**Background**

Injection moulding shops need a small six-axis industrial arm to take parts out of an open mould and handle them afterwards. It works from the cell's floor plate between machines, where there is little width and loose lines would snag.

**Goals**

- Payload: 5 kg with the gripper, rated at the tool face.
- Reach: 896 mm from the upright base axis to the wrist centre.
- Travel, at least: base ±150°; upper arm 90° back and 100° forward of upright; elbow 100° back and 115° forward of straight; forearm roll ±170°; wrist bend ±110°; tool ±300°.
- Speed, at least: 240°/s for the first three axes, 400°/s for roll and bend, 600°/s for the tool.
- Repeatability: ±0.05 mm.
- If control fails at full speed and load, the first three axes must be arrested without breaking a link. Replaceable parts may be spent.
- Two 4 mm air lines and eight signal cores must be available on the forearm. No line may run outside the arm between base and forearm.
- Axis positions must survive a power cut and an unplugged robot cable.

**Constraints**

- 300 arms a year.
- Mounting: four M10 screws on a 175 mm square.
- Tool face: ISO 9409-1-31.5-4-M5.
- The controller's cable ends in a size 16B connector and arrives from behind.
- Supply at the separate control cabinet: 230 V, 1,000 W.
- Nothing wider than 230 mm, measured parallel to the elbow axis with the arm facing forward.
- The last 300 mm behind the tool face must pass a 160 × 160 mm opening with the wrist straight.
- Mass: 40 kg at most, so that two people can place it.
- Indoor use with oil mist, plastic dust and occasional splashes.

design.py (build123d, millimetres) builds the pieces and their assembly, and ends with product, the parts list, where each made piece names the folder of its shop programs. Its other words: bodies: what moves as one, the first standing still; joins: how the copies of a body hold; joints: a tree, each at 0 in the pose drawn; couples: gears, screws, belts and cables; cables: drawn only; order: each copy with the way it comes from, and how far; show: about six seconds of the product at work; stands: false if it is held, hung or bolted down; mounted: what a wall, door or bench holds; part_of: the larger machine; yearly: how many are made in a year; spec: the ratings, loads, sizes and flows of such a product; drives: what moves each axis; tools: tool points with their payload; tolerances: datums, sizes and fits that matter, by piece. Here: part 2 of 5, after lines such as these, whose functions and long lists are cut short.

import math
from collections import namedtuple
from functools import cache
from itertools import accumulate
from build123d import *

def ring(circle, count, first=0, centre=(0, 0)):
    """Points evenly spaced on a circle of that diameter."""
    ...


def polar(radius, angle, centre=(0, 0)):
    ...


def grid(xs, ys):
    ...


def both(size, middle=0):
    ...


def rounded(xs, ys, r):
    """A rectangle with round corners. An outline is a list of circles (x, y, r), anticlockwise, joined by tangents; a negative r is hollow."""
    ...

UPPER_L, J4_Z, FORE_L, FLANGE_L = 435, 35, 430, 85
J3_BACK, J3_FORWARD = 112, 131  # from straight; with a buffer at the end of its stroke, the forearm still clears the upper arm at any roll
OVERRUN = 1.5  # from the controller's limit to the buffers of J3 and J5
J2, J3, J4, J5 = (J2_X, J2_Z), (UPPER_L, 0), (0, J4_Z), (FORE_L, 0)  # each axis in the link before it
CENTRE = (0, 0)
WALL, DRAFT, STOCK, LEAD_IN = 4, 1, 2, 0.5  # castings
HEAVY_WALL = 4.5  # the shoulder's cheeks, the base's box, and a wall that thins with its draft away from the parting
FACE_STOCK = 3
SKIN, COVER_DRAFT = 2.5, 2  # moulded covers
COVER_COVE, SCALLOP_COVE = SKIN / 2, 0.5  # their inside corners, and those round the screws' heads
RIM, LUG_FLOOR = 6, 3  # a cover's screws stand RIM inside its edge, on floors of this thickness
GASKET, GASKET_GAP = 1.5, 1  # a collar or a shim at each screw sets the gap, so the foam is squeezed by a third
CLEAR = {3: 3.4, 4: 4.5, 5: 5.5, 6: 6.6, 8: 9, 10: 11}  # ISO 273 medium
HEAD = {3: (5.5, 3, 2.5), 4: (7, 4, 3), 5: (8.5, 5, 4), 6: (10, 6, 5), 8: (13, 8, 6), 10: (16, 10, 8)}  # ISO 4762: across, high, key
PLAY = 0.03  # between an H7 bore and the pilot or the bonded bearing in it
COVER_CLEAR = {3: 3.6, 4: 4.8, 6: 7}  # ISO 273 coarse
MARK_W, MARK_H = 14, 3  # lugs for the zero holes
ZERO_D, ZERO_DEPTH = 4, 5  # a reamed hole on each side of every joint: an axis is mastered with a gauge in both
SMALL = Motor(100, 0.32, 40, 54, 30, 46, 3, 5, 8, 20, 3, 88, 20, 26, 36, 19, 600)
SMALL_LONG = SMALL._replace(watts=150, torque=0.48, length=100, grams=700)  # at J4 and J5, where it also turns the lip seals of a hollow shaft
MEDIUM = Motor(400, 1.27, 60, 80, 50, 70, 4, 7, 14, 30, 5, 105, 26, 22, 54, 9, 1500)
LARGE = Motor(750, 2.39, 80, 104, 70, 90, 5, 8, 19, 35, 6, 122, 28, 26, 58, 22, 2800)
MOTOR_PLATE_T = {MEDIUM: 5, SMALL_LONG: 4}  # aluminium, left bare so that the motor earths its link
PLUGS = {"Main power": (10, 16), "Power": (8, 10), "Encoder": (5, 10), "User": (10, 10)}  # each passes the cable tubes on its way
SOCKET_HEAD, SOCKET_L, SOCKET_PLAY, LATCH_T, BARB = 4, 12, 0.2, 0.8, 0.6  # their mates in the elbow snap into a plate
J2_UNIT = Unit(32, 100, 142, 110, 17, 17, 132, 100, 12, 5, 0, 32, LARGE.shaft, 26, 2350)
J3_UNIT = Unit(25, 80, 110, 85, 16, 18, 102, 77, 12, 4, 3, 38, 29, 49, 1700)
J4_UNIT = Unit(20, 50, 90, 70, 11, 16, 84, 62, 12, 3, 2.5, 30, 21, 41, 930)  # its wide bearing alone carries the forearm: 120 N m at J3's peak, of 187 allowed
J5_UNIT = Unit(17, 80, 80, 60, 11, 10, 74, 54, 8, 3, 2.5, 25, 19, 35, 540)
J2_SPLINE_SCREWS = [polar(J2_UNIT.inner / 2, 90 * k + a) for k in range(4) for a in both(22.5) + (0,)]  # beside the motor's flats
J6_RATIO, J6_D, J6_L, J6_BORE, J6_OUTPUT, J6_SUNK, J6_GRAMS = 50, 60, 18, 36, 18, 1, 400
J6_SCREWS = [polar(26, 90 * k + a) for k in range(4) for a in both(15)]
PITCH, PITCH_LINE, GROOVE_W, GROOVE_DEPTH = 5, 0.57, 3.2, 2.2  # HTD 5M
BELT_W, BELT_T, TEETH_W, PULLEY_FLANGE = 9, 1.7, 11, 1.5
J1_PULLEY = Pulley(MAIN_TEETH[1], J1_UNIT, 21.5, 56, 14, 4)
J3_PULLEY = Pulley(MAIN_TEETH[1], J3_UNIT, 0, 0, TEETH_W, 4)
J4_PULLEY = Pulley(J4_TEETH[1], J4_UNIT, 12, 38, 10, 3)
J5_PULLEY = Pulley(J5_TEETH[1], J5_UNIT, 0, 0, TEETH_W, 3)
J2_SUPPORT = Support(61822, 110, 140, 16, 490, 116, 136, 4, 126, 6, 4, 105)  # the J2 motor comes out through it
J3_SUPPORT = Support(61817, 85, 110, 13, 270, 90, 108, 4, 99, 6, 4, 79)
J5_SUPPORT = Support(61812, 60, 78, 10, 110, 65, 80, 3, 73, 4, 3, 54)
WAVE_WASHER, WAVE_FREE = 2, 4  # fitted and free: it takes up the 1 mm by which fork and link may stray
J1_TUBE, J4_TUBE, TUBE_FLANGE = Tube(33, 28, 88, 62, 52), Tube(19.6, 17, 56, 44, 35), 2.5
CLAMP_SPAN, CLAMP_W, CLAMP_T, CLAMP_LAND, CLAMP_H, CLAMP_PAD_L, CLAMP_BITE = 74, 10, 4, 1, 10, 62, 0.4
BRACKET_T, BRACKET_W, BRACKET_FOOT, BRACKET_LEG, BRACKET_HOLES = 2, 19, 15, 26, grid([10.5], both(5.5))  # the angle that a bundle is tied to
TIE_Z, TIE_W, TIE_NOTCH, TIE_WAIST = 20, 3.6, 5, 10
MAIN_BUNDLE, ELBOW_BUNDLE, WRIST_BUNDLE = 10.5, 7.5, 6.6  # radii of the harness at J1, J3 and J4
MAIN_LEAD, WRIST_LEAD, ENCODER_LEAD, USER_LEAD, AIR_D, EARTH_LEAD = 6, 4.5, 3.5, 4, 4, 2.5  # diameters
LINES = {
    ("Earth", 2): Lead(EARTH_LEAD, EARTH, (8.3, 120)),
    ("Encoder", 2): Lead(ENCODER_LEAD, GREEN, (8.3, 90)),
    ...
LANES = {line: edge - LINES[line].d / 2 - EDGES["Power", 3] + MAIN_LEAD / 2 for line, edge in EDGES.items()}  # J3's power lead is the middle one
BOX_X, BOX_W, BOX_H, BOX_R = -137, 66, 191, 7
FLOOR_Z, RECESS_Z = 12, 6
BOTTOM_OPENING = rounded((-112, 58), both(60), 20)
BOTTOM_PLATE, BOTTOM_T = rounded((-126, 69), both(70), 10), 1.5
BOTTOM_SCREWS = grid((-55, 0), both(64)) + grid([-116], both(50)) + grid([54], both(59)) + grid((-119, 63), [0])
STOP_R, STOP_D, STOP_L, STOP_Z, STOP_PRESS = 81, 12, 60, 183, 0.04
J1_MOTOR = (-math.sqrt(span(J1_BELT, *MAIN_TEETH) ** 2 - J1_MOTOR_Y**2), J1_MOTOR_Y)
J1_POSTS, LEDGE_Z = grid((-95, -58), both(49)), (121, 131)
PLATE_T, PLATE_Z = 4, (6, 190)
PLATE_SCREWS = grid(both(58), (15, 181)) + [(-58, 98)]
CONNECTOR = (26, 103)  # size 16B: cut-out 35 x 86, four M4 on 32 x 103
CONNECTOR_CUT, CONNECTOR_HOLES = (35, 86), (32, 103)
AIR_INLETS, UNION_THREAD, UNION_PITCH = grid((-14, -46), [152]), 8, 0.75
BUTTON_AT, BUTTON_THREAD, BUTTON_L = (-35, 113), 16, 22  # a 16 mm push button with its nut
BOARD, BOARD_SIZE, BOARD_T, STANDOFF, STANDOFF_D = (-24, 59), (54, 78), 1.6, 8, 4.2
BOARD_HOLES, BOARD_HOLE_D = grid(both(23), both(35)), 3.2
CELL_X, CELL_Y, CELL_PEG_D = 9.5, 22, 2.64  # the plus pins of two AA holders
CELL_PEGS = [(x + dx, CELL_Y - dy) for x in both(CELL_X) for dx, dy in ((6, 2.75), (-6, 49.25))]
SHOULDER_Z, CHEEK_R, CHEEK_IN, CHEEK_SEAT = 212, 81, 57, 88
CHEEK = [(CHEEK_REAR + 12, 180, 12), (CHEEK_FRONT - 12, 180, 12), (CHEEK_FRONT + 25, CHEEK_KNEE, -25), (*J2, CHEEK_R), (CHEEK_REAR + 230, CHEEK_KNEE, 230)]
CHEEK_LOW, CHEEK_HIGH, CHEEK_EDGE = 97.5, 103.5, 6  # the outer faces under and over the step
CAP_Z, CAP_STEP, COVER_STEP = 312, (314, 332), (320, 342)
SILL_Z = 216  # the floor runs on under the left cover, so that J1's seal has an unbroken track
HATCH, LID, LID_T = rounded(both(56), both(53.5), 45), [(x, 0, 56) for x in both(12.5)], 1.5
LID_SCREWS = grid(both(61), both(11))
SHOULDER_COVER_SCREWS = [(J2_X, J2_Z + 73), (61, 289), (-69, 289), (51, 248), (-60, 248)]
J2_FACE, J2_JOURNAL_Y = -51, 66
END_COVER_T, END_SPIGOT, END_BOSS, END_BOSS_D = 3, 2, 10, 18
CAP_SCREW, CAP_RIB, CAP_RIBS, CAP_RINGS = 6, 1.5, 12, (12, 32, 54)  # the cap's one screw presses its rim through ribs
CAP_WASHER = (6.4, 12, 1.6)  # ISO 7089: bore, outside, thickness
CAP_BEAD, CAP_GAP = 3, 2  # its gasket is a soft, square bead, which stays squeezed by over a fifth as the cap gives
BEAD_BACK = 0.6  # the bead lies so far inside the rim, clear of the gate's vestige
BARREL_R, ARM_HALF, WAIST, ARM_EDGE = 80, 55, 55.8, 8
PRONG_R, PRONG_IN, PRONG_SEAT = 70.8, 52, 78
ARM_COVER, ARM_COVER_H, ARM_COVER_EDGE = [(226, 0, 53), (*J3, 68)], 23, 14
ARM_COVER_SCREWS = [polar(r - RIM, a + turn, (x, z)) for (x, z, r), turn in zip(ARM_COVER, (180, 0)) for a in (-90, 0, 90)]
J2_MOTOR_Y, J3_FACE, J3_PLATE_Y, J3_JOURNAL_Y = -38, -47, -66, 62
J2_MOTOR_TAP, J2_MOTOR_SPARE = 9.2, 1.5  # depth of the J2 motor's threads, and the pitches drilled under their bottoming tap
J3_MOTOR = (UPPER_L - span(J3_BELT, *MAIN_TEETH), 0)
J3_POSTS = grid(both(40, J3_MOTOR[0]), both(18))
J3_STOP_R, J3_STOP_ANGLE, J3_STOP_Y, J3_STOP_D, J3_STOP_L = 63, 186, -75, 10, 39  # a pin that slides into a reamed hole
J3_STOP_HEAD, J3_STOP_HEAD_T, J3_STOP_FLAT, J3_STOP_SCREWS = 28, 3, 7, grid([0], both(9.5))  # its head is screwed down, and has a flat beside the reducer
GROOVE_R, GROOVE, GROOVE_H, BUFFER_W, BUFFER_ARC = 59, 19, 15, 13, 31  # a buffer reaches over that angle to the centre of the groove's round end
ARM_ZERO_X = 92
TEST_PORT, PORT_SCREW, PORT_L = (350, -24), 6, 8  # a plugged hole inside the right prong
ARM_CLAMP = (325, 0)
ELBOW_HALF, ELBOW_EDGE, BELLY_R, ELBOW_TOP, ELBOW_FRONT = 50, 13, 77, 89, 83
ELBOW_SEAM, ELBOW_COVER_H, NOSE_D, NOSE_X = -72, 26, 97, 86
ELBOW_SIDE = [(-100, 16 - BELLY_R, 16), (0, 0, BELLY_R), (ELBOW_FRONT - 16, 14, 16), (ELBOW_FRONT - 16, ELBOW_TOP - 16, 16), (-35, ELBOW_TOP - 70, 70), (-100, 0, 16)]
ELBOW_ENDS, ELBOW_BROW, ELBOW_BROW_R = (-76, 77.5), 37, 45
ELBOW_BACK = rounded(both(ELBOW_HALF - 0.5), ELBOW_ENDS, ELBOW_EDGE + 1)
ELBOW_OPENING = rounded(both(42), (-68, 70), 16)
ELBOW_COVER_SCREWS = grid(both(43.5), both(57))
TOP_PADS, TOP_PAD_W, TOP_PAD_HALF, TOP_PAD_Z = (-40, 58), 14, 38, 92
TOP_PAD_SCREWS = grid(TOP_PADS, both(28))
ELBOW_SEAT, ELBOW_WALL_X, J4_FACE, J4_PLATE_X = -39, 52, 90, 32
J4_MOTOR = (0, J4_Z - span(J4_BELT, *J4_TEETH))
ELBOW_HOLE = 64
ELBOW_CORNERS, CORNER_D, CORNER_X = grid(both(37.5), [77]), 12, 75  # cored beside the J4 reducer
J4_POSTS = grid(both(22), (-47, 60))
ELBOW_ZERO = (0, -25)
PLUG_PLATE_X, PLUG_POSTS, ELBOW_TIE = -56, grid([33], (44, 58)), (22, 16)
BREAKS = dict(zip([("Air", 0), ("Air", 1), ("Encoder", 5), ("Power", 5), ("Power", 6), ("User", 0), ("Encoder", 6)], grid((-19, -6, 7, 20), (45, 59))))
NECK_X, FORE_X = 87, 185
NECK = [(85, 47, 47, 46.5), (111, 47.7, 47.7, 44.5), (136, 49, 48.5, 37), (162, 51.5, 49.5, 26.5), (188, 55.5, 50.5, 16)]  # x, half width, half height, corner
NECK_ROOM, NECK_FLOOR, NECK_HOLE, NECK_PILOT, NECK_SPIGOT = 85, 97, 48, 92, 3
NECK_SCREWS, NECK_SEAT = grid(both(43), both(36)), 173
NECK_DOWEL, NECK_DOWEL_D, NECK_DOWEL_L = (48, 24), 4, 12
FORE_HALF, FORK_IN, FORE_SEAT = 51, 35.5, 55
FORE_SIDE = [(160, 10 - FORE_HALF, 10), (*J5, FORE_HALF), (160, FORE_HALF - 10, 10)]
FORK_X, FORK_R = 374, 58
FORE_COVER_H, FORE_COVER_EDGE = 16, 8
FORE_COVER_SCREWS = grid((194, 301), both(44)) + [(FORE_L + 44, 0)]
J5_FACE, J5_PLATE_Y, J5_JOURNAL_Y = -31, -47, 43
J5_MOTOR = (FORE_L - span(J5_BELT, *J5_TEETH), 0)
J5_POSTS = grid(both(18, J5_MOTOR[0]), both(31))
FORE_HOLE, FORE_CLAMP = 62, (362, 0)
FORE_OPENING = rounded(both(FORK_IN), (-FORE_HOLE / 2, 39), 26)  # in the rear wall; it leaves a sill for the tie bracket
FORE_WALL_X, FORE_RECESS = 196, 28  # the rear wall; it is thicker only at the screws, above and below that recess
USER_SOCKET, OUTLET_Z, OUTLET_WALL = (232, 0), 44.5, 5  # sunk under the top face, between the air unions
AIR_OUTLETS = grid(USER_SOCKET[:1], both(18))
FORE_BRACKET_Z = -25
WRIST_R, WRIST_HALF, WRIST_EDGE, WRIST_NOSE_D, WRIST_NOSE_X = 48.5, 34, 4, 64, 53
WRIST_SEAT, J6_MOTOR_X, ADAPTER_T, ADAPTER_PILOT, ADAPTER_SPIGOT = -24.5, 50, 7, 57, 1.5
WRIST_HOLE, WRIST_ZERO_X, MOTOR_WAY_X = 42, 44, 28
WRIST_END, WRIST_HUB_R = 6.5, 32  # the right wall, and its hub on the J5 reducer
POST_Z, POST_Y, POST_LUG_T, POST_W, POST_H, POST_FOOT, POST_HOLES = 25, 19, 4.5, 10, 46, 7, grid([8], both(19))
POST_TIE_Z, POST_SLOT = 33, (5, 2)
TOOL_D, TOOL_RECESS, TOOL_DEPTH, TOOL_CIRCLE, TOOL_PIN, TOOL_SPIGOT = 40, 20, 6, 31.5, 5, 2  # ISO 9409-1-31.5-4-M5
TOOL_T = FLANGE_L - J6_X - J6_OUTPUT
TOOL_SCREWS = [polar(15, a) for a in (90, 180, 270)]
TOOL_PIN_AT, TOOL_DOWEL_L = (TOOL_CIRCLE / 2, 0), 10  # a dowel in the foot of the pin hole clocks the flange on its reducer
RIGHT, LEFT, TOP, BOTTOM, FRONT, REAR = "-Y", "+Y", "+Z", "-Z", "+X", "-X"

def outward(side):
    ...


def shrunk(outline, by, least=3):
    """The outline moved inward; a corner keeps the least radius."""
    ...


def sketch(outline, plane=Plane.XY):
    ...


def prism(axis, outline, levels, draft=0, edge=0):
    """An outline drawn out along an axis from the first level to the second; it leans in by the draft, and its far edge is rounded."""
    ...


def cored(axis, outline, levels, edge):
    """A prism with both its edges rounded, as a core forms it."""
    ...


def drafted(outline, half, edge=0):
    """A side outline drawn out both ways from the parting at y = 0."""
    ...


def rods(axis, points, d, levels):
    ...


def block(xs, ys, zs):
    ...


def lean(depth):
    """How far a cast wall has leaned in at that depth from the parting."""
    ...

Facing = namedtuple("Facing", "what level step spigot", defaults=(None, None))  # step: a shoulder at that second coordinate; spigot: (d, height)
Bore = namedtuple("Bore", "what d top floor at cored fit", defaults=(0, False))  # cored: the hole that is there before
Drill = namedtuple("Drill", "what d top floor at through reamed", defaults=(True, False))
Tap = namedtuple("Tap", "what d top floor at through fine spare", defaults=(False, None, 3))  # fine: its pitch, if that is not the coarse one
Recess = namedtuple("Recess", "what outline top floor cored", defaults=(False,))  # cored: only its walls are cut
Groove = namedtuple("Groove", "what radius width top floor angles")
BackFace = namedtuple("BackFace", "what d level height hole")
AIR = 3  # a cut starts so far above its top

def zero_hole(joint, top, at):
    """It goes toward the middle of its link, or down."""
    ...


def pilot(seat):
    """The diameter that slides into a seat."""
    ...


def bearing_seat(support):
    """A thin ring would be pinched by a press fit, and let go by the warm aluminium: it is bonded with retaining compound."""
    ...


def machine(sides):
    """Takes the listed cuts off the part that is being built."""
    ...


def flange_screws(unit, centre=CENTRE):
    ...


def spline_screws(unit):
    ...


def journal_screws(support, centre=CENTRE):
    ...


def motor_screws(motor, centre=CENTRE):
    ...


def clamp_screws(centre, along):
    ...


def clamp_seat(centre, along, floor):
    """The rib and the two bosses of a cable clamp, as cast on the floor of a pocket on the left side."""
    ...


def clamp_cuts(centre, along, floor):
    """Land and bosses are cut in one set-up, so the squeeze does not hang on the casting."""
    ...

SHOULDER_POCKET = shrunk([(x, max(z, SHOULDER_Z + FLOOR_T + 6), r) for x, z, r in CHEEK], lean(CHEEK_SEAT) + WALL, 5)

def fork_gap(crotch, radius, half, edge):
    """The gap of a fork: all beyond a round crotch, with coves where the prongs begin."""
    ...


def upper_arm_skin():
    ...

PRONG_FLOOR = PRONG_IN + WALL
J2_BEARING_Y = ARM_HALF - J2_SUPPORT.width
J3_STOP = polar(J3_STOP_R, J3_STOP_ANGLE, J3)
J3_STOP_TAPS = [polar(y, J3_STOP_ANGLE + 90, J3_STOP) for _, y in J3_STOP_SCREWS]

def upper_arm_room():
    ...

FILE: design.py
UPPER_ARM_CUTS = {
    RIGHT: [
        Facing("seat of the cover", -PRONG_SEAT),
        Bore("pilot of the J2 reducer", J2_UNIT.spline, -ARM_HALF, J2_FACE, [CENTRE], LARGE.pilot - 2 * STOCK, fit=True),
        Bore("pilot of the J2 motor", LARGE.pilot, J2_FACE, J2_MOTOR_Y + STOCK + 0.5, [CENTRE], LARGE.pilot - 2 * STOCK, fit=True),
        BackFace("seat of the J2 motor", 112, J2_MOTOR_Y, 4, LARGE.pilot),
        Bore("room for the J3 reducer", J3_UNIT.flange + 2, -PRONG_SEAT, J3_FACE - J3_UNIT.nose - 5, [J3], J3_UNIT.flange - 2 * STOCK),
        Bore("seat of the J3 reducer", J3_UNIT.flange, J3_FACE - J3_UNIT.nose - 5, J3_FACE - J3_UNIT.nose, [J3], J3_UNIT.spline + 4, fit=True),
        Bore("seats of the motor plate", 12, J3_PLATE_Y - AIR, J3_PLATE_Y, J3_POSTS),
        Bore("seat of the J3 stop", J3_STOP_HEAD + 2, J3_STOP_Y - AIR, J3_STOP_Y, [J3_STOP]),
        Bore("boss of the test port", 2 * PORT_SCREW + 2, -PRONG_IN - PORT_L - AIR, -PRONG_IN - PORT_L, [TEST_PORT]),
        Drill("J2 reducer", CLEAR[5], J2_FACE, J2_MOTOR_Y, J2_SPLINE_SCREWS),
        Drill("J3 stop", J3_STOP_D, J3_STOP_Y, -PRONG_IN, [J3_STOP], reamed=True),
        zero_hole(2, -ARM_HALF, (ARM_ZERO_X, 0)),
        Tap("J3 reducer", 4, J3_FACE - J3_UNIT.nose, -PRONG_IN, flange_screws(J3_UNIT, J3), through=True),
        Tap("motor plate", 4, J3_PLATE_Y, J3_PLATE_Y + 10, J3_POSTS),
        Tap("J3 stop", 4, J3_STOP_Y, J3_STOP_Y + 10, J3_STOP_TAPS),
        Tap("test port", PORT_SCREW, -PRONG_IN - PORT_L, -PRONG_IN, [TEST_PORT], through=True),
        Tap("cover", 4, -PRONG_SEAT, 10 - PRONG_SEAT, ARM_COVER_SCREWS),
    ],
    LEFT: [
        Facing("seat of the cover", PRONG_SEAT),
        Bore("seat of the J2 bearing", bearing_seat(J2_SUPPORT), ARM_HALF, J2_BEARING_Y, [CENTRE], J2_SUPPORT.outer - 7, fit=True),
        Bore("seat of the journal", J3_SUPPORT.flange + 1, J3_JOURNAL_Y + AIR, J3_JOURNAL_Y, [J3], J3_SUPPORT.pilot - 2 * STOCK),
        Bore("pilot of the journal", J3_SUPPORT.pilot, J3_JOURNAL_Y, PRONG_IN - 0.5, [J3], J3_SUPPORT.pilot - 2 * STOCK, fit=True),
        Tap("J2 motor", LARGE.screw, J2_MOTOR_Y, J2_MOTOR_Y - J2_MOTOR_TAP, motor_screws(LARGE), spare=J2_MOTOR_SPARE),  # blind: the reducer's O-ring runs on the other side of this wall
        Tap("journal", 4, J3_JOURNAL_Y, PRONG_IN, journal_screws(J3_SUPPORT, J3), through=True),
        Tap("cover", 4, PRONG_SEAT, PRONG_SEAT - 10, ARM_COVER_SCREWS),
        *clamp_cuts(ARM_CLAMP, 90, PRONG_FLOOR),
    ],
    FRONT: [zero_hole(3, UPPER_L + PRONG_R + MARK_H, (-PRONG_IN - 6, 0))],
}


@cache
def make_upper_arm():
    with BuildPart() as arm:
        add(upper_arm_skin())
        add(upper_arm_room(), mode=Mode.SUBTRACT)
        machine(UPPER_ARM_CUTS)
    return arm.part


# ================================================================ elbow
@cache
def elbow_skin():
    with BuildPart() as skin:
        add(drafted(ELBOW_SIDE, ELBOW_HALF, ELBOW_EDGE))
        add(rods("X", [J4], NOSE_D, (50, NOSE_X + 8)))
        for x in TOP_PADS:
            add(drafted(rounded(both(TOP_PAD_W / 2, x), (ELBOW_TOP - 14, TOP_PAD_Z + STOCK), 3), TOP_PAD_HALF, 2))
        add(drafted(rounded((ELBOW_SEAM - FACE_STOCK, NOSE_X + FACE_STOCK), both(120), 5), 60), mode=Mode.INTERSECT)
    return skin.part


J3_BEARING_Y = ELBOW_HALF - J3_SUPPORT.width
J4_SEAT = J4_FACE - J4_UNIT.nose - J4_UNIT.thick


@cache
def elbow_room():
    with BuildPart() as room:
        add(cored("Y", shrunk(ELBOW_SIDE, HEAVY_WALL), both(ELBOW_HALF - WALL), ELBOW_EDGE - WALL))
        add(block((ELBOW_SEAM + 5, NOSE_X), both(60), both(100)), mode=Mode.INTERSECT)
        add(block((ELBOW_WALL_X, NOSE_X), both(60), (0, 100)), mode=Mode.SUBTRACT)  # the wall of the J4 reducer; the belly is hollow under it
        add(rods("X", [J4], J4_UNIT.flange + 2 * WALL, (ELBOW_WALL_X, NOSE_X)), mode=Mode.SUBTRACT)
        for corner in ELBOW_CORNERS:
            add(prism("X", [(*corner, CORNER_D / 2)], (ELBOW_WALL_X - 1, CORNER_X), edge=4))
        add(rods("Y", [CENTRE], 2 * GROOVE_R, (-ELBOW_HALF, ELBOW_SEAT + STOCK - 0.5)), mode=Mode.SUBTRACT)  # the hub of the J3 reducer
        add(prism("X", ELBOW_OPENING, (ELBOW_SEAM - 6, ELBOW_SEAM + 9)))
        with BuildPart(mode=Mode.SUBTRACT):  # the wall behind the groove of the J3 stop
            for way, mode in ((1, Mode.ADD), (-1, Mode.SUBTRACT)):
                add(rods("Y", [CENTRE], 2 * GROOVE_R + way * (GROOVE + 2 * HEAVY_WALL), (-ELBOW_HALF, GROOVE_H + WALL - ELBOW_HALF)), mode=mode)
        for y, z in PLUG_POSTS:  # fingers from the left wall carry the plug plate
            add(prism("X", [(y, z, 4), (ELBOW_HALF, z, 4)], (PLUG_PLATE_X + 1.5, PLUG_PLATE_X + 9)), mode=Mode.SUBTRACT)
        add(rods("X", PLUG_POSTS, 7, (PLUG_PLATE_X - STOCK, PLUG_PLATE_X + 2)), mode=Mode.SUBTRACT)
        add(rods("X", ELBOW_COVER_SCREWS, 11, (ELBOW_SEAM, ELBOW_SEAM + 15)), mode=Mode.SUBTRACT)
        add(rods("X", J4_POSTS, 9, (J4_PLATE_X - STOCK, ELBOW_WALL_X + 10)), mode=Mode.SUBTRACT)
        add(rods("Z", TOP_PAD_SCREWS, 10, (TOP_PAD_Z - 13, ELBOW_TOP)), mode=Mode.SUBTRACT)
        add(rods("Z", [ELBOW_ZERO], 3 * ZERO_D, (ELBOW_TOP - ZERO_DEPTH - 4, ELBOW_TOP)), mode=Mode.SUBTRACT)
        add(rods("Y", [CENTRE], J3_SUPPORT.outer + 2 * WALL, (J3_BEARING_Y - 4, 60)), mode=Mode.SUBTRACT)
        add(rods("Y", [CENTRE], J3_SUPPORT.outer - 8, (20, J3_BEARING_Y + 3)))
        add(rods("Y", [CENTRE], J3_SUPPORT.outer - 2 * STOCK, (J3_BEARING_Y + STOCK, ELBOW_HALF + 3)))
        add(rods("Y", [CENTRE], ELBOW_HOLE, (-ELBOW_HALF - 3, 0)))
        add(rods("X", [J4], ELBOW_HOLE, (ELBOW_WALL_X - 1, J4_SEAT + 3)))
        add(rods("X", [J4], J4_UNIT.flange - 2 * STOCK, (J4_SEAT + STOCK, NOSE_X + 6)))
    return room.part


# The stop pin in the right prong runs in this groove, between a buffer at each end.
PIN_ANGLE = math.degrees(math.asin(J3_STOP_D / 2 / J3_STOP_R))
BUFFER_ANGLES = {-1: J3_STOP_ANGLE - J3_BACK - OVERRUN - PIN_ANGLE, 1: J3_STOP_ANGLE + J3_FORWARD + OVERRUN + PIN_ANGLE}  # of their faces
GROOVE_ANGLES = [a + way * BUFFER_ARC for way, a in BUFFER_ANGLES.items()]
ELBOW_CUTS = {
    RIGHT: [
        Bore("pilot of the J3 reducer", J3_UNIT.spline, -ELBOW_HALF, J3_FACE, [CENTRE], ELBOW_HOLE, fit=True),
        BackFace("seat of the screw heads", 87, ELBOW_SEAT, 4, ELBOW_HOLE),
        Groove("groove of the J3 stop", GROOVE_R, GROOVE, -ELBOW_HALF, GROOVE_H - ELBOW_HALF, GROOVE_ANGLES),
        Drill("J3 reducer", CLEAR[4], J3_FACE, ELBOW_SEAT, spline_screws(J3_UNIT)),
    ],
    LEFT: [Bore("seat of the J3 bearing", bearing_seat(J3_SUPPORT), ELBOW_HALF, J3_BEARING_Y, [CENTRE], J3_SUPPORT.outer - 8, fit=True)],
    FRONT: [
        Facing("nose", NOSE_X),
        Bore("seat of the J4 reducer", J4_UNIT.flange, NOSE_X, J4_SEAT, [J4], ELBOW_HOLE, fit=True),
        Bore("room for its input cover", J4_UNIT.spline - 3, J4_SEAT, J4_SEAT - J4_UNIT.cover - 1, [J4], ELBOW_HOLE),
        Tap("J4 reducer", 3, J4_SEAT, J4_SEAT - 7, flange_screws(J4_UNIT, J4)),
    ],
    REAR: [
        Facing("seat of the cover", ELBOW_SEAM),
        Bore("seats of the motor plate", 13, J4_PLATE_X - AIR, J4_PLATE_X, J4_POSTS),
        Bore("seats of the plug plate", 8, PLUG_PLATE_X - AIR, PLUG_PLATE_X, PLUG_POSTS),
        Tap("cover", 4, ELBOW_SEAM, ELBOW_SEAM + 10, ELBOW_COVER_SCREWS),
        Tap("motor plate", 3, J4_PLATE_X, J4_PLATE_X + 8, J4_POSTS),
        Tap("plug plate", 3, PLUG_PLATE_X, PLUG_PLATE_X + 9, PLUG_POSTS, through=True),
    ],
    TOP: [
        Facing("pads for the user's equipment", TOP_PAD_Z),
        zero_hole(3, ELBOW_TOP, ELBOW_ZERO),
        zero_hole(4, TOP_PAD_Z, (TOP_PADS[1], 0)),
        Tap("user's equipment", 4, TOP_PAD_Z, TOP_PAD_Z - 8, TOP_PAD_SCREWS),
    ],
}


@cache
def make_elbow():
    with BuildPart() as elbow:
        add(elbow_skin())
        add(elbow_room(), mode=Mode.SUBTRACT)
        machine(ELBOW_CUTS)
    return elbow.part


# ================================================================ forearm
def neck_loft(wall=0):
    with BuildPart() as body:
        loft([sketch(rounded(both(half_w - wall), both(half_h - wall), r - wall), Plane.YZ.offset(x)) for x, half_w, half_h, r in NECK])
    return body.part


NECK_END = FORE_X + NECK_SPIGOT + STOCK


@cache
def neck_skin():
    with BuildPart() as skin:
        add(neck_loft())
        add(prism("X", [(0, 0, NECK_PILOT / 2 + STOCK)], (NECK[-1][0], NECK_END), 3))
        for y, z in NECK_SCREWS:  # scallops that let the key reach the screws
            add(prism("X", [(y, z, 7.5), (1.3 * y, 1.3 * z, 12)], (NECK_X + 10, NECK_SEAT - 2), 1.1, 2), mode=Mode.SUBTRACT)
    return skin.part


@cache
def neck_room():
    with BuildPart() as room:
        add(neck_loft(WALL))
        add(block((NECK_FLOOR + STOCK, NECK_SEAT + 3), both(60), both(60)), mode=Mode.INTERSECT)
        add(rods("X", NECK_SCREWS, 23, (NECK_X, NECK_END)), mode=Mode.SUBTRACT)
        add(rods("X", [CENTRE], NECK_ROOM, (NECK_SEAT, NECK_END + 1)))
        add(rods("X", [CENTRE], NECK_HOLE, (NECK_X - 5, NECK_FLOOR + 5)))
    return room.part


NECK_CUTS = {
    FRONT: [
        Facing("joint with the forearm", FORE_X, spigot=(NECK_PILOT - PLAY, NECK_SPIGOT)),
        Drill("forearm", CLEAR[5], FORE_X, NECK_SEAT - 1, NECK_SCREWS),
        Drill("dowel", NECK_DOWEL_D + 0.1, FORE_X, FORE_X - NECK_DOWEL_L / 2, [NECK_DOWEL], through=False),
    ],
    REAR: [
        Facing("rear face", NECK_X),
        Bore("pilot of the J4 reducer", J4_UNIT.spline, NECK_X, J4_FACE, [CENTRE], NECK_HOLE, fit=True),
        BackFace("seat of the screw heads", J4_UNIT.inner + 8, NECK_FLOOR, 4, NECK_HOLE),
        Bore("spot faces in the scallops", 10.5, NECK_SEAT - AIR, NECK_SEAT, NECK_SCREWS),
        Drill("J4 reducer", CLEAR[3], J4_FACE, NECK_FLOOR, spline_screws(J4_UNIT)),
    ],
}


@cache
def make_forearm_neck():
    with BuildPart() as neck:
        add(neck_skin())
        add(neck_room(), mode=Mode.SUBTRACT)
        machine(NECK_CUTS)
    return neck.part


@cache
def forearm_skin():
    with BuildPart() as skin:
        add(drafted(FORE_SIDE, FORE_SEAT + FACE_STOCK))
        add(drafted(rounded((FORE_X - FACE_STOCK, 520), both(80), 5), 70), mode=Mode.INTERSECT)
        add(prism("Y", rounded(both(MARK_W / 2, FORE_L), (FORE_HALF - 8, FORE_HALF + MARK_H), 3), (0, -FORK_IN - 12), DRAFT))
        add(fork_gap(FORK_X, FORK_R, FORK_IN, 4), mode=Mode.SUBTRACT)
    return skin.part


FORE_COVER = shrunk(FORE_SIDE, lean(FORE_SEAT))
FORE_POCKET = [(208, -40, 6), (*J5, 46), (208, 40, 6)]
FORK_FLOOR = FORK_IN + WALL
J5_SEAT = J5_FACE - J5_UNIT.nose
NECK_SEAT_X = FORE_X + NECK_SPIGOT + 0.5


@cache
def forearm_room():
    with BuildPart() as room:
        add(cored("X", rounded(both(FORK_IN), both(FORE_HALF - HEAVY_WALL), 5), (FORE_WALL_X, FORK_X), 4))
        add(prism("Y", [(FORK_X - FORK_R, 0, FORK_R - WALL), (150, 0, FORK_R)], both(50)), mode=Mode.INTERSECT)
        add(prism("X", FORE_OPENING, (FORE_X - 6, FORE_WALL_X + 5)))
        add(prism("Z", rounded(both(11, USER_SOCKET[0]), both(29), 10), (FORE_HALF, OUTLET_Z - OUTLET_WALL), edge=2), mode=Mode.SUBTRACT)
        add(rods("X", [CENTRE], 9, (FORK_X - 8, FORK_X)), mode=Mode.SUBTRACT)
        for side in (-1, 1):  # pockets under the covers
            add(prism("Y", FORE_POCKET, (side * (FORE_SEAT + 6), side * FORK_FLOOR), edge=2.5))
            add(prism("Y", rounded((FORE_WALL_X, FORE_WALL_X + 20), both(FORE_RECESS), 6), (side * (FORE_SEAT + 6), side * FORK_FLOOR), edge=2.5))
            add(rods("Y", FORE_COVER_SCREWS[2:], 9.5, (side * FORK_IN, side * (FORE_SEAT + 7))), mode=Mode.SUBTRACT)
        add(prism("Y", rounded(both(25, J5_MOTOR[0]), both(23), 5), (-FORK_FLOOR - 1, -30)))
        add(prism("Y", rounded((208, 272), both(30), 12), (-30, -FORK_FLOOR - 1)))
        add(prism("Y", rounded((208, 338), both(30), 12), (30, FORK_FLOOR + 1)))
        add(rods("Y", J5_POSTS, 8, (-FORK_IN, J5_PLATE_Y - STOCK)), mode=Mode.SUBTRACT)
        add(clamp_seat(FORE_CLAMP, 90, FORK_FLOOR), mode=Mode.SUBTRACT)
        add(rods("Y", [J5], J5_UNIT.flange + 14, (-FORK_IN, J5_SEAT - 5)), mode=Mode.SUBTRACT)
        add(rods("Y", [J5], J5_UNIT.spline + 4, (3 - FORK_IN, J5_SEAT - 3)))
        add(rods("Y", [J5], J5_UNIT.flange - 2 * STOCK, (J5_SEAT - STOCK, J5_SEAT - 8)))
        add(rods("Y", [J5], J5_SUPPORT.flange - 1, (FORK_IN, J5_JOURNAL_Y + STOCK)), mode=Mode.SUBTRACT)
        add(rods("Y", [J5], J5_SUPPORT.pilot - 2 * STOCK, (FORK_IN - 3, J5_JOURNAL_Y + 5)))
    return room.part

FOREARM_CUTS = {
    RIGHT: [
        Facing("seat of the cover", -FORE_SEAT),
        Bore("room for the J5 reducer", J5_UNIT.flange + 2, -FORE_SEAT, J5_SEAT - 4.5, [J5], J5_UNIT.flange - 2 * STOCK),
        Bore("seat of the J5 reducer", J5_UNIT.flange, J5_SEAT - 4.5, J5_SEAT, [J5], J5_UNIT.spline + 4, fit=True),
        Bore("seats of the motor plate", 12, J5_PLATE_Y - AIR, J5_PLATE_Y, J5_POSTS),
        Tap("J5 reducer", 3, J5_SEAT, -FORK_IN, flange_screws(J5_UNIT, J5), through=True),
        Tap("motor plate", 3, J5_PLATE_Y, -FORK_IN, J5_POSTS, through=True),
        Tap("cover", 3, -FORE_SEAT, 7.5 - FORE_SEAT, FORE_COVER_SCREWS),
    ],
    LEFT: [
        Facing("seat of the cover", FORE_SEAT),
        Bore("seat of the journal", J5_SUPPORT.flange + 1, FORE_SEAT, J5_JOURNAL_Y, [J5], J5_SUPPORT.pilot - 2 * STOCK),
        Bore("pilot of the journal", J5_SUPPORT.pilot, J5_JOURNAL_Y, FORK_IN - 0.5, [J5], J5_SUPPORT.pilot - 2 * STOCK, fit=True),
        Tap("journal", 3, J5_JOURNAL_Y, FORK_IN, journal_screws(J5_SUPPORT, J5), through=True),
        Tap("cover", 3, FORE_SEAT, FORE_SEAT - 7.5, FORE_COVER_SCREWS),
        *clamp_cuts(FORE_CLAMP, 90, FORK_FLOOR),
    ],
    REAR: [
        Facing("joint with the neck", FORE_X),
        Bore("pilot of the neck", NECK_PILOT, FORE_X, NECK_SEAT_X, [CENTRE], FORE_HOLE, fit=True),
        Drill("dowel", NECK_DOWEL_D, FORE_X, FORE_X + NECK_DOWEL_L / 2 + 2, [NECK_DOWEL], through=False, reamed=True),
        Tap("neck", 5, FORE_X, FORE_X + 10, NECK_SCREWS),
        Tap("tie bracket", 3, NECK_SEAT_X, FORE_WALL_X, [(y, FORE_BRACKET_Z - x) for x, y in BRACKET_HOLES], through=True),
    ],
    TOP: [
        Bore("seats of the unions and the socket", 16, FORE_HALF + 1, OUTLET_Z, [*AIR_OUTLETS, USER_SOCKET]),
        zero_hole(4, FORE_HALF, (FORE_X + 8, 0)),
        zero_hole(5, FORE_HALF + MARK_H, (FORE_L, -FORK_IN - 6)),
        Tap("unions and the socket", UNION_THREAD, OUTLET_Z, OUTLET_Z - OUTLET_WALL, [*AIR_OUTLETS, USER_SOCKET], through=True, fine=UNION_PITCH),
    ],
    FRONT: [Tap("J5 stop pad", 3, FORK_X, FORK_X - 8, [CENTRE], through=True)],
}


@cache
def make_forearm():
    with BuildPart() as forearm:
        add(forearm_skin())
        add(forearm_room(), mode=Mode.SUBTRACT)
        machine(FOREARM_CUTS)
    return forearm.part


# ================================================================ wrist
@cache
def wrist_skin():
    with BuildPart() as skin:
        add(drafted([(0, 0, WRIST_R)], WRIST_HALF, WRIST_EDGE))
        add(rods("X", [CENTRE], WRIST_NOSE_D, (0, WRIST_NOSE_X + 8)))
        add(drafted(rounded((-70, WRIST_NOSE_X + FACE_STOCK), both(70), 5), 45), mode=Mode.INTERSECT)
    return skin.part


J5_BEARING_Y = WRIST_HALF - J5_SUPPORT.width
MOTOR_WAY = rounded(both(SMALL.frame / 2 + 1.5), both(SMALL.frame / 2 + 1.5), 5.5)
POST_SCREWS = [(y, POST_Z - x) for x, y in POST_HOLES]


@cache
def wrist_room():
    with BuildPart() as room:
        add(cored("Y", [(0, 0, WRIST_R - HEAVY_WALL)], (WRIST_END - WRIST_HALF, J5_BEARING_Y - WALL), 3))
        add(prism("Y", [(0, 0, WRIST_HUB_R + 4)], (WRIST_END - WRIST_HALF, WRIST_SEAT + STOCK), 35), mode=Mode.SUBTRACT)
        add(block((WRIST_HUB_R - 4, WRIST_NOSE_X), (-WRIST_HALF, WRIST_SEAT + STOCK), both(12)), mode=Mode.SUBTRACT)  # round two screws of the J6 reducer
        for way in (-1, 1):  # bosses under the zero holes
            add(rods("Z", [CENTRE], 3 * ZERO_D, (way * (WRIST_R - ZERO_DEPTH - 4), way * WRIST_R)), mode=Mode.SUBTRACT)
        add(rods("Y", [CENTRE], J5_SUPPORT.outer - 6, (0, J5_BEARING_Y + 3)))
        add(rods("Y", [CENTRE], J5_SUPPORT.outer - 2 * STOCK, (J5_BEARING_Y + STOCK, WRIST_HALF + 3)))
        add(rods("Y", [CENTRE], WRIST_HOLE, (-WRIST_HALF - 3, 0)))
        add(prism("X", shrunk(MOTOR_WAY, STOCK), (0, WRIST_NOSE_X + 6)))
        for x, z in POST_SCREWS:  # lugs for the cable post: they lie in the notch of the motor's case, between the reducer's screws
            add(prism("Y", [(x, z, 4), (1.6 * x, 1.6 * z, 6)], (POST_Y - POST_LUG_T, POST_Y + STOCK)), mode=Mode.SUBTRACT)
        add(prism("X", [(0, 0, SMALL.cap / 2 + 2.5)], (0, J6_MOTOR_X - SMALL.length - 2.5), edge=3))
    return room.part


WRIST_CUTS = {
    RIGHT: [
        Bore("pilot of the J5 reducer", J5_UNIT.spline, -WRIST_HALF, J5_FACE, [CENTRE], WRIST_HOLE, fit=True),
        BackFace("seat of the screw heads", 62, WRIST_SEAT, 4, WRIST_HOLE),
        Drill("J5 reducer", CLEAR[3], J5_FACE, WRIST_SEAT, spline_screws(J5_UNIT)),
    ],
    LEFT: [
        Bore("seat of the J5 bearing", bearing_seat(J5_SUPPORT), WRIST_HALF, J5_BEARING_Y, [CENTRE], J5_SUPPORT.outer - 6, fit=True),
        Bore("seats of the cable post", 9, POST_Y + AIR, POST_Y, POST_SCREWS),
        Tap("cable post", 3, POST_Y, POST_Y - POST_LUG_T, POST_SCREWS, through=True),
    ],
    FRONT: [
        Facing("nose", WRIST_NOSE_X - 0.2),
        Bore("pilot of the J6 adapter", ADAPTER_PILOT, WRIST_NOSE_X - 0.2, J6_MOTOR_X, [CENTRE], SMALL.frame - 1, fit=True),
        Recess("way of the J6 motor", MOTOR_WAY, J6_MOTOR_X, MOTOR_WAY_X, cored=True),
        Tap("J6 reducer", 3, J6_MOTOR_X, J6_MOTOR_X - 7.5, J6_SCREWS),
    ],
    TOP: [zero_hole(5, WRIST_R, CENTRE), zero_hole(6, WRIST_NOSE_D / 2, (WRIST_ZERO_X, 0))],  # J6's other hole is the flange's pin hole
    BOTTOM: [zero_hole(5, -WRIST_R, CENTRE)],
}


@cache
def make_wrist_housing():
    with BuildPart() as wrist:
        add(wrist_skin())
        add(wrist_room(), mode=Mode.SUBTRACT)
        machine(WRIST_CUTS)
    return wrist.part


# ================================================================ moulded covers: each lies on its rim at z = 0
Cover = namedtuple("Cover", "outline height edge screws screw end step", defaults=(None, None))
FLIPPED = [(-x, z, r) for x, z, r in reversed(CHEEK)]  # the left cheek, seen from outside
COVERS = {
    "upper arm": Cover(ARM_COVER, ARM_COVER_H, ARM_COVER_EDGE, ARM_COVER_SCREWS, 4),
    "forearm": Cover(FORE_COVER, FORE_COVER_H, FORE_COVER_EDGE, FORE_COVER_SCREWS, 3, end=("X", FORE_X)),
    "shoulder": Cover(shrunk(FLIPPED, lean(CHEEK_SEAT)), CHEEK_HIGH - CHEEK_SEAT - GASKET_GAP, CHEEK_EDGE, [(-x, z) for x, z in SHOULDER_COVER_SCREWS], 4,
                      end=("Y", SILL_Z), step=COVER_STEP),
    "cap": Cover(shrunk(CHEEK, lean(CHEEK_SEAT)), CHEEK_HIGH - CHEEK_SEAT - CAP_GAP, CHEEK_EDGE, [], CAP_SCREW, end=("Y", CAP_Z), step=CAP_STEP),
    "elbow": Cover(rounded(both(ELBOW_HALF), (ELBOW_ENDS[0], 110), ELBOW_EDGE + 1), ELBOW_COVER_H, ELBOW_EDGE - 1, ELBOW_COVER_SCREWS, 4),
}


def beyond_end(cover, wall):
    """All that lies beyond a cover's square end."""
    axis, level = cover.end
    way = outward("+" + axis)
    plane = Plane(way * (level + wall), z_dir=way - Vector(0, 0, math.tan(math.radians(COVER_DRAFT))))
    return plane * block(both(600), both(600), (-600, 0))


def dish(cover, wall=0):
    """The outside of a cover or, with a wall, the room under it."""
    top = cover.height - wall
    with BuildPart() as body:
        add(prism("Z", shrunk(cover.outline, wall), (0, top + 1), COVER_DRAFT))
        with BuildSketch(Plane.YZ):  # the face, seen from the side
            with BuildLine():
                if cover.step:
                    (start, end), low = cover.step, top - (CHEEK_HIGH - CHEEK_LOW)
                    face = [(-600, low), (start, low)], [(end, top), (600, top)]
                    Line(*face[0])
                    Spline((start, low), (end, top), tangents=[(1, 0), (1, 0)])
                    Polyline(*face[1], (600, 60), (-600, 60), (-600, low))
                elif cover is COVERS["elbow"]:  # its top falls away to the rear
                    fall = JernArc((ELBOW_BROW, top), (1, 0), ELBOW_BROW_R - wall, -80)
                    Polyline(fall @ 1, (200, (fall @ 1).Y), (200, 60), (-200, 60), (-200, top), fall @ 0)
                else:
                    Polyline((-600, top), (600, top), (600, 60), (-600, 60), close=True)
            make_face()
        extrude(amount=600, both=True, mode=Mode.SUBTRACT)
        fillet([e for e in body.edges() if e.bounding_box().min.Z > 0.1 and not is_seam(body.part, e)], cover.edge - wall)
        if cover.end:
            add(beyond_end(cover, wall), mode=Mode.SUBTRACT)
    return body.part


def is_seam(body, edge):
    """Whether the faces at an edge run into each other smoothly."""
    normals = [f.normal_at(edge @ 0.5) for f in body.faces() if any(edge.is_same(e) for e in f.edges())]
    return len(normals) < 2 or normals[0].get_angle(normals[1]) < 5


def scallop(cover, point, wall=0):
    """The pocket for a screw's head, which opens to the side where it is near the rim; with a wall, the boss round it."""
    rim = sketch(cover.outline).face().outer_wire()
    near, _ = rim.closest_points(Vector(point))
    way, r = near - Vector(point), HEAD[cover.screw][0] / 2 + 0.6 + wall + cover.height * math.tan(math.radians(COVER_DRAFT))
    tail = Vector(point) + way.normalized() * 15
    outline = [(*point, r), (tail.X, tail.Y, r + 2)] if way.length < RIM + 2 else [(*point, r)]
    return prism("Z", outline, (cover.height + LUG_FLOOR, -1 if wall else LUG_FLOOR), COVER_DRAFT, 0 if wall else SCALLOP_COVE)


CAP_BOSS = -(J2_FACE - J2_UNIT.nose - J2_UNIT.thick) + END_BOSS - CHEEK_SEAT - CAP_GAP  # where the cap bears on the end cover


@cache
def cover_outside(name):
    cover = COVERS[name]
    with BuildPart() as body:
        add(dish(cover))
        for point in cover.screws:
            add(scallop(cover, point), mode=Mode.SUBTRACT)
        if cover.screws:  # each has a collar that passes the gasket and bears on the casting
            add(rods("Z", cover.screws, 2 * cover.screw - 0.3, (0, -GASKET_GAP)))
            add(rods("Z", cover.screws, COVER_CLEAR[cover.screw], (-GASKET_GAP, LUG_FLOOR + 1)), mode=Mode.SUBTRACT)
        else:  # one sunk screw on the axis
            add(prism("Z", [(*J2, CAP_WASHER[1] / 2 + 0.7)], (cover.height + 1, CAP_BOSS + LUG_FLOOR), COVER_DRAFT), mode=Mode.SUBTRACT)
            add(rods("Z", [J2], COVER_CLEAR[cover.screw], (CAP_BOSS, cover.height)), mode=Mode.SUBTRACT)
    return body.part


def cap_ribs(height):
    """Rings round the end cover's boss, and ribs from the first that pass between the reducer's screw heads."""
    levels = (height - SKIN + 0.5, 0.2)
    with BuildPart() as ribs:
        for r in reversed(CAP_RINGS):
            add(prism("Z", [(*J2, r + CAP_RIB / 2)], levels, 0.5))
            add(prism("Z", [(*J2, r - CAP_RIB / 2)], (0, height), 0.5), mode=Mode.SUBTRACT)
        for root, tip in zip(ring(2 * CAP_RINGS[0] - 6, CAP_RIBS, 0, J2), ring(4 * CHEEK_R, CAP_RIBS, 0, J2)):
            add(prism("Z", [(*root, CAP_RIB / 2), (*tip, CAP_RIB / 2)], levels, 0.5))
        add(prism("Z", [(*J2, CAP_RINGS[0] - CAP_RIB / 2)], (0, height), 0.5), mode=Mode.SUBTRACT)
    return ribs.part


@cache
def cover_inside(name):
    cover = COVERS[name]
    with BuildPart() as room:
        add(dish(cover, SKIN))
        for point in cover.screws:
            add(scallop(cover, point, SKIN - 0.5), mode=Mode.SUBTRACT)
            if cover.end == ("X", FORE_X) and point[0] < FORE_X + 2 * RIM:  # a boss beside the square end joins it
                add(prism("Z", rounded((FORE_X, point[0] - 2), both(6.2, point[1]), 1), (cover.height, -1), COVER_DRAFT), mode=Mode.SUBTRACT)
        if cover.screws:
            fillet([e for e in room.edges() if e.bounding_box().max.Z > 0.1 and not is_seam(room.part, e)], COVER_COVE)
        else:
            add(prism("Z", [(*J2, END_BOSS_D / 2)], (cover.height, CAP_BOSS), COVER_DRAFT), mode=Mode.SUBTRACT)
            add(cap_ribs(cover.height), mode=Mode.SUBTRACT)
    return room.part


def moulded(name):
    with BuildPart() as cover:
        add(cover_outside(name))
        add(cover_inside(name), mode=Mode.SUBTRACT)
    return cover.part


def make_upper_arm_cover():
    return moulded("upper arm")


def make_forearm_cover():
    return moulded("forearm")


def make_shoulder_cover():
    return moulded("shoulder")


def make_shoulder_cap():
    return moulded("cap")


def make_elbow_cover():
    return moulded("elbow")


# ================================================================ flat pieces: each lies on z = 0
Plate = namedtuple("Plate", "outline thick cutouts cuts", defaults=((),))


def holes(points, d):
    return [[(*point, d / 2)] for point in points]


def slots(points, d, angle):
    """Slots that give a motor plate 2 mm each way, to tension its belt."""
    return [[(*polar(2, angle + a, point), d / 2) for a in (180, 0)] for point in points]


def motor_plate(motor, at, outline, posts, angle, extra=(), bracket=None):
    """bracket: where a bundle passes, and its radius."""
    thick = MOTOR_PLATE_T[motor]
    cutouts = holes([at], motor.pilot + 0.3) + slots(posts, CLEAR[motor.screw], angle) + list(extra)
    cuts = [Tap("motor", motor.screw, thick, 0, motor_screws(motor, at), through=True)]
    if bracket:
        a, b, r = bracket
        cuts.append(Tap("tie bracket", 3, thick, 0, [(a - r - x, b + y) for x, y in BRACKET_HOLES], through=True))
    return Plate(outline, thick, cutouts, cuts)


def window(centre, size, r):
    return rounded(both(size[0] / 2, centre[0]), both(size[1] / 2, centre[1]), r)


CONNECTOR_SCREWS = grid(both(CONNECTOR_HOLES[0] / 2, CONNECTOR[0]), both(CONNECTOR_HOLES[1] / 2, CONNECTOR[1]))
STANDOFFS = [(BOARD[0] + x, BOARD[1] + y) for x, y in BOARD_HOLES]
REAR_PLATE = rounded(both(BOX_W - 0.5), PLATE_Z, BOX_R)
J1_PLATE = [(-96, -48, 8), (-48, -48, 8), (-19, -7, 5), (-19, 7, 5), (-48, 48, 8), (-96, 48, 8)]
J3_PLATE = [(J3_MOTOR[0] + way * x, way * z, 7) for way in (1, -1) for x, z in ((41, -18), (41, 18), (25, 25), (-25, 25))]
J4_PLATE_GAP = rounded(both(13), (J4_Z - 20, ELBOW_TOP), 11)  # open at the top, so that the drive comes off the harness
SOCKETS = {line: at for line, at in BREAKS.items() if line[0] in PLUGS}
ELBOW_UNIONS = [at for line, at in BREAKS.items() if line not in SOCKETS]
PLUG_WINDOWS = [window(at, [size + SOCKET_PLAY for size in PLUGS[kind]], 0.5) for (kind, _), at in SOCKETS.items()]
PLATES = {
    "J1 motor plate": motor_plate(MEDIUM, J1_MOTOR, J1_PLATE, J1_POSTS, 0, bracket=(*CENTRE, MAIN_BUNDLE)),
    "J3 motor plate": motor_plate(MEDIUM, J3_MOTOR, J3_PLATE, J3_POSTS, 0),
    "J4 motor plate": motor_plate(SMALL_LONG, J4_MOTOR, rounded(both(27), (-55, 67), 6), J4_POSTS, 90, [J4_PLATE_GAP], (*J4, WRIST_BUNDLE)),
    "J5 motor plate": motor_plate(SMALL_LONG, J5_MOTOR, window(J5_MOTOR, (52, 73), 5), J5_POSTS, 0),
    "Connector plate": Plate(REAR_PLATE, PLATE_T, [window(CONNECTOR, CONNECTOR_CUT, 3), *holes([BUTTON_AT], BUTTON_THREAD + 0.3), *holes(PLATE_SCREWS, CLEAR[4])],
                             [Tap("connector", 4, PLATE_T, 0, CONNECTOR_SCREWS, through=True), Drill("standoffs", STANDOFF_D, PLATE_T, 0, STANDOFFS),
                              Tap("air unions", UNION_THREAD, PLATE_T, 0, AIR_INLETS, through=True, fine=UNION_PITCH)]),
    "Bottom plate": Plate(BOTTOM_PLATE, BOTTOM_T, holes(BOTTOM_SCREWS, CLEAR[4])),
    "Shoulder lid": Plate(LID, LID_T, holes(LID_SCREWS, CLEAR[4])),
    "Plug plate": Plate([(-23, 33, 4), (32.5, 33, 4), (27.5, 59, 9), (-23, 64, 4)], BRACKET_T, PLUG_WINDOWS + holes(PLUG_POSTS, CLEAR[3]),
                        [Tap("air unions", UNION_THREAD, BRACKET_T, 0, ELBOW_UNIONS, through=True, fine=UNION_PITCH),
                         Tap("tie bracket", 3, BRACKET_T, 0, [(ELBOW_TIE[0] + y, ELBOW_TIE[1] + ELBOW_BUNDLE + x) for x, y in BRACKET_HOLES], through=True)]),
    "Cable clamp": Plate(window(CENTRE, (CLAMP_SPAN + CLAMP_W, CLAMP_W), 3), CLAMP_T, holes(clamp_screws(CENTRE, 0), CLEAR[3])),
}


@cache
def make_plate(name):
    plate = PLATES[name]
    with BuildPart() as part:
        extrude(sketch(plate.outline), plate.thick)
        for cutout in plate.cutouts:
            extrude(sketch(cutout), plate.thick, mode=Mode.SUBTRACT)
        machine({TOP: plate.cuts})
    return part.part


@cache
def make_clamp_pad():
    """One jaw of a clamp, at its free height, with its back on y = 0. It has a groove in the lane of each line but the thinnest; the other jaw is the same, turned over."""
    middle = CLAMP_H / 2 + CLAMP_BITE
    with BuildPart() as pad:
        with BuildSketch():
            Rectangle(CLAMP_PAD_L, middle - EARTH_LEAD / 2, align=(Align.CENTER, Align.MIN))
            for line, lane in LANES.items():
                if LINES[line].d > EARTH_LEAD:
                    with Locations((lane, middle)):
                        Circle(LINES[line].d / 2, mode=Mode.SUBTRACT)
        extrude(amount=CLAMP_W)
    return pad.part


def angle_iron(foot, leg, width):
    """A bent strip: its foot lies on z = 0, and the outside of its leg at x = 0."""
    t = BRACKET_T
    with BuildPart() as angle:
        with BuildSketch(Plane.XZ) as side:
            Polygon((0, 0), (foot, 0), (foot, t), (t, t), (t, leg), (0, leg), align=None)
            for corner, r in (((0, 0), 2 * t), ((t, t), t)):
                fillet(side.vertices().sort_by_distance(corner)[0], r)
        extrude(amount=width / 2, both=True)
    return angle.part


@cache
def make_tie_bracket():
    """The bundle lies along the outside of its leg, and is tied round the waist."""
    with BuildPart() as bracket:
        add(angle_iron(BRACKET_FOOT, BRACKET_LEG, BRACKET_W))
        for y in both(TIE_WAIST):
            add(prism("X", window((y, TIE_Z), (TIE_WAIST, TIE_NOTCH), 0.5), (0, BRACKET_T)), mode=Mode.SUBTRACT)
        add(rods("Z", BRACKET_HOLES, CLEAR[3], (0, BRACKET_T)), mode=Mode.SUBTRACT)
    return bracket.part


POST_BAR = [(*hole, POST_FOOT / 2) for hole in POST_HOLES]
POST_LEADS = {"Power": POST_TIE_Z + WRIST_LEAD / 2, "Encoder": POST_TIE_Z + WRIST_LEAD + ENCODER_LEAD / 2}  # their heights on the post
POST_SLOTS = [POST_TIE_Z - POST_SLOT[1] / 2, POST_TIE_Z + WRIST_LEAD + ENCODER_LEAD + POST_SLOT[1] / 2]


@cache
def make_cable_post():
    """The two leads cross the outside of its leg, and are tied through its slots."""
    with BuildPart() as post:
        add(angle_iron(POST_BAR[0][0], POST_H, POST_W))
        extrude(sketch(POST_BAR), BRACKET_T)
        for z in POST_SLOTS:
            add(prism("X", window((0, z), POST_SLOT, 0.5), (0, BRACKET_T)), mode=Mode.SUBTRACT)
        add(rods("Z", POST_HOLES, CLEAR[3], (0, BRACKET_T)), mode=Mode.SUBTRACT)
    return post.part


Gasket = namedtuple("Gasket", "outline opening screws screw end thick", defaults=(None, GASKET))
GASKETS = {
    "Upper arm gasket": Gasket(ARM_COVER, shrunk(ARM_COVER, RIM), ARM_COVER_SCREWS, 4),
    "Forearm gasket": Gasket(FORE_COVER, FORE_POCKET, FORE_COVER_SCREWS, 3, COVERS["forearm"]),
    "Shoulder gasket": Gasket(COVERS["shoulder"].outline, [(-x, z, r) for x, z, r in reversed(SHOULDER_POCKET)], COVERS["shoulder"].screws, 4, COVERS["shoulder"]),
    "Cap gasket": Gasket(shrunk(COVERS["cap"].outline, BEAD_BACK), shrunk(COVERS["cap"].outline, BEAD_BACK + CAP_BEAD), [], CAP_SCREW, COVERS["cap"], CAP_BEAD),
    "Elbow gasket": Gasket(ELBOW_BACK, ELBOW_OPENING, ELBOW_COVER_SCREWS, 4),
    "Connector gasket": Gasket(REAR_PLATE, rounded(both(BOX_W - HEAVY_WALL), (FLOOR_Z, BOX_H - WALL - 1), 4), PLATE_SCREWS, 4),
    "Lid gasket": Gasket(LID, shrunk(HATCH, 1.5), LID_SCREWS, 4),
    "Bottom gasket": Gasket(BOTTOM_PLATE, BOTTOM_OPENING, BOTTOM_SCREWS, 4),
}


@cache
def make_gasket(name):
    gasket = GASKETS[name]
    lug = gasket.screw + 2
    with BuildPart() as opening:
        extrude(sketch(gasket.opening), gasket.thick)
        if not gasket.screws:  # the cap's is a bead all round
            split(bisect_by=Plane((0, CAP_Z + CAP_BEAD, 0), z_dir=outward("+Y")))
        for point in gasket.screws:  # a lug round each screw, tied to the rim
            near, _ = sketch(gasket.outline).face().outer_wire().closest_points(Vector(point))
            add(prism("Z", [(*point, lug), (near.X, near.Y, lug + 2)], (0, gasket.thick)), mode=Mode.SUBTRACT)
    with BuildPart() as part:
        extrude(sketch(gasket.outline), gasket.thick)
        if gasket.end:
            axis, level = gasket.end.end
            split(bisect_by=Plane(outward("+" + axis) * level, z_dir=outward("+" + axis)))
        add(opening.part, mode=Mode.SUBTRACT)
        for cutout in holes(gasket.screws, 2 * gasket.screw):
            extrude(sketch(cutout), gasket.thick, mode=Mode.SUBTRACT)
    return part.part


def make_battery_board():
    with BuildPart() as board:
        with BuildSketch():
            Rectangle(*BOARD_SIZE)
            with Locations(*BOARD_HOLES):
                Circle(BOARD_HOLE_D / 2, mode=Mode.SUBTRACT)
            with Locations(*CELL_PEGS):
                Circle(CELL_PEG_D / 2, mode=Mode.SUBTRACT)
        extrude(amount=BOARD_T)
    return board.part


# ================================================================ turned pieces, about z
# outside and inside: (diameter, from z, to z), from the bottom up; every end edge is broken by EDGE.
Turned = namedtuple("Turned", "outside inside cuts")
EDGE = 0.3


def journal(support, seat, link_half):
    """A hollow stub axle. Its flange bears on z = 0."""
    shoulder, end = link_half + WAVE_WASHER - seat, link_half - support.width - seat
    outside = [(support.bore - PLAY, end, shoulder), (pilot(support.pilot), shoulder, 0), (support.flange, 0, support.thick)]
    return Turned(outside, [(support.hollow, end, support.thick)], {TOP: [Drill("screws", CLEAR[support.screw], support.thick, 0, journal_screws(support))]})


def cable_tube(tube):
    """It shields the cables from the fast hollow shaft. Its flange bears on z = 0."""
    outside = [(tube.outer, -tube.length, 0), (tube.flange, 0, TUBE_FLANGE)]
    return Turned(outside, [(tube.bore, -tube.length, TUBE_FLANGE)], {TOP: [Drill("screws", CLEAR[3], TUBE_FLANGE, 0, ring(tube.circle, 4))]})


def tip_d(teeth):
    return round(teeth * PITCH / math.pi - 2 * PITCH_LINE, 2)


def pulley_blank(pulley):
    top, bore = pulley.hub + TEETH_W, pulley.unit.shaft + 0.02
    outside = [(pulley.hub_d, 0, pulley.hub)] * bool(pulley.hub) + [(tip_d(pulley.teeth), pulley.hub, top)]
    return Turned(outside, [(bore, 0, pulley.seat)] + [(pulley.unit.bore + 1, pulley.seat, top)] * bool(pulley.hub), {})


def cup_r(size):
    """The pitch radius of a flexspline: its size is its diameter in tenths of an inch."""
    return round(size * 1.27, 1)


CUP_WALL = 0.8
PULLEYS = {"J1 pulley": J1_PULLEY, "J3 pulley": J3_PULLEY, "J4 pulley": J4_PULLEY, "J5 pulley": J5_PULLEY}
ADAPTER_STEP = WRIST_NOSE_X - J6_MOTOR_X

TURNED = {
    "J2 journal": journal(J2_SUPPORT, J2_JOURNAL_Y, ARM_HALF),
    "J3 journal": journal(J3_SUPPORT, J3_JOURNAL_Y, ELBOW_HALF),
    "J5 journal": journal(J5_SUPPORT, J5_JOURNAL_Y, WRIST_HALF),
    "J1 cable tube": cable_tube(J1_TUBE),
    "J4 cable tube": cable_tube(J4_TUBE),
    **{name: pulley_blank(pulley) for name, pulley in PULLEYS.items()},
    "J1 stop pin": Turned([(STOP_D + STOP_PRESS, 0, STOP_L)], [], {}),
    "J3 stop pin": Turned([(J3_STOP_D - PLAY, -J3_STOP_L, 0), (J3_STOP_HEAD, 0, J3_STOP_HEAD_T)], [], {TOP: [Drill("screws", CLEAR[4], J3_STOP_HEAD_T, 0, J3_STOP_SCREWS)]}),
    # A key reaches the motor's shaft screw through the cap's thread, and grease goes in there; backed out, that screw pushes the motor off.
    "J2 end cover": Turned(
        [(2 * (cup_r(J2_UNIT.size) - CUP_WALL) - 0.2, -END_SPIGOT, 0), (J2_UNIT.flange - 1, 0, END_COVER_T), (END_BOSS_D, END_COVER_T, END_BOSS)], [],
        {TOP: [Drill("screws", CLEAR[5], END_COVER_T, 0, flange_screws(J2_UNIT)), Tap("cap", CAP_SCREW, END_BOSS, -END_SPIGOT, [CENTRE], through=True)]}),
    "J6 adapter": Turned(
        [(ADAPTER_PILOT - PLAY, 0, ADAPTER_STEP), (J6_D, ADAPTER_STEP, ADAPTER_T), (J6_BORE - PLAY, ADAPTER_T, ADAPTER_T + ADAPTER_SPIGOT)],
        [(SMALL.pilot, 0, ADAPTER_T + ADAPTER_SPIGOT)],
        {TOP: [Drill("reducer", 3.2, ADAPTER_T, 0, J6_SCREWS), Tap("motor", 3, ADAPTER_T, 0, motor_screws(SMALL), through=True)]}),
    "Tool flange": Turned(
        [(TOOL_RECESS - PLAY, -TOOL_SPIGOT, 0), (TOOL_D, 0, TOOL_T)], [(TOOL_RECESS, TOOL_T - TOOL_DEPTH, TOOL_T)],
        {TOP: [Bore("screw heads", 7.5, TOOL_T, TOOL_T - 4.4, TOOL_SCREWS), Drill("screws", CLEAR[4], TOOL_T - 4.4, 0, TOOL_SCREWS),
               Drill("pin hole", TOOL_PIN, TOOL_T, 0, [TOOL_PIN_AT], reamed=True), Tap("tool", 5, TOOL_T, 0, ring(TOOL_CIRCLE, 4, 45), through=True)]}),
}


def steps(rounds, way):
    """The profile (radius, z) of a row of diameters, with its free edges broken; way is 1 outside and -1 inside."""
    points = []
    for before, (d, low, high), after in zip([None, *rounds], rounds, [*rounds[1:], None]):
        r, free = d / 2, lambda other: other is None or (d - other[0]) * way > 0
        points += [(r - way * EDGE, low), (r, low + EDGE)] if free(before) else [(r, low)]
        points += [(r, high - EDGE), (r - way * EDGE, high)] if free(after) else [(r, high)]
    return points
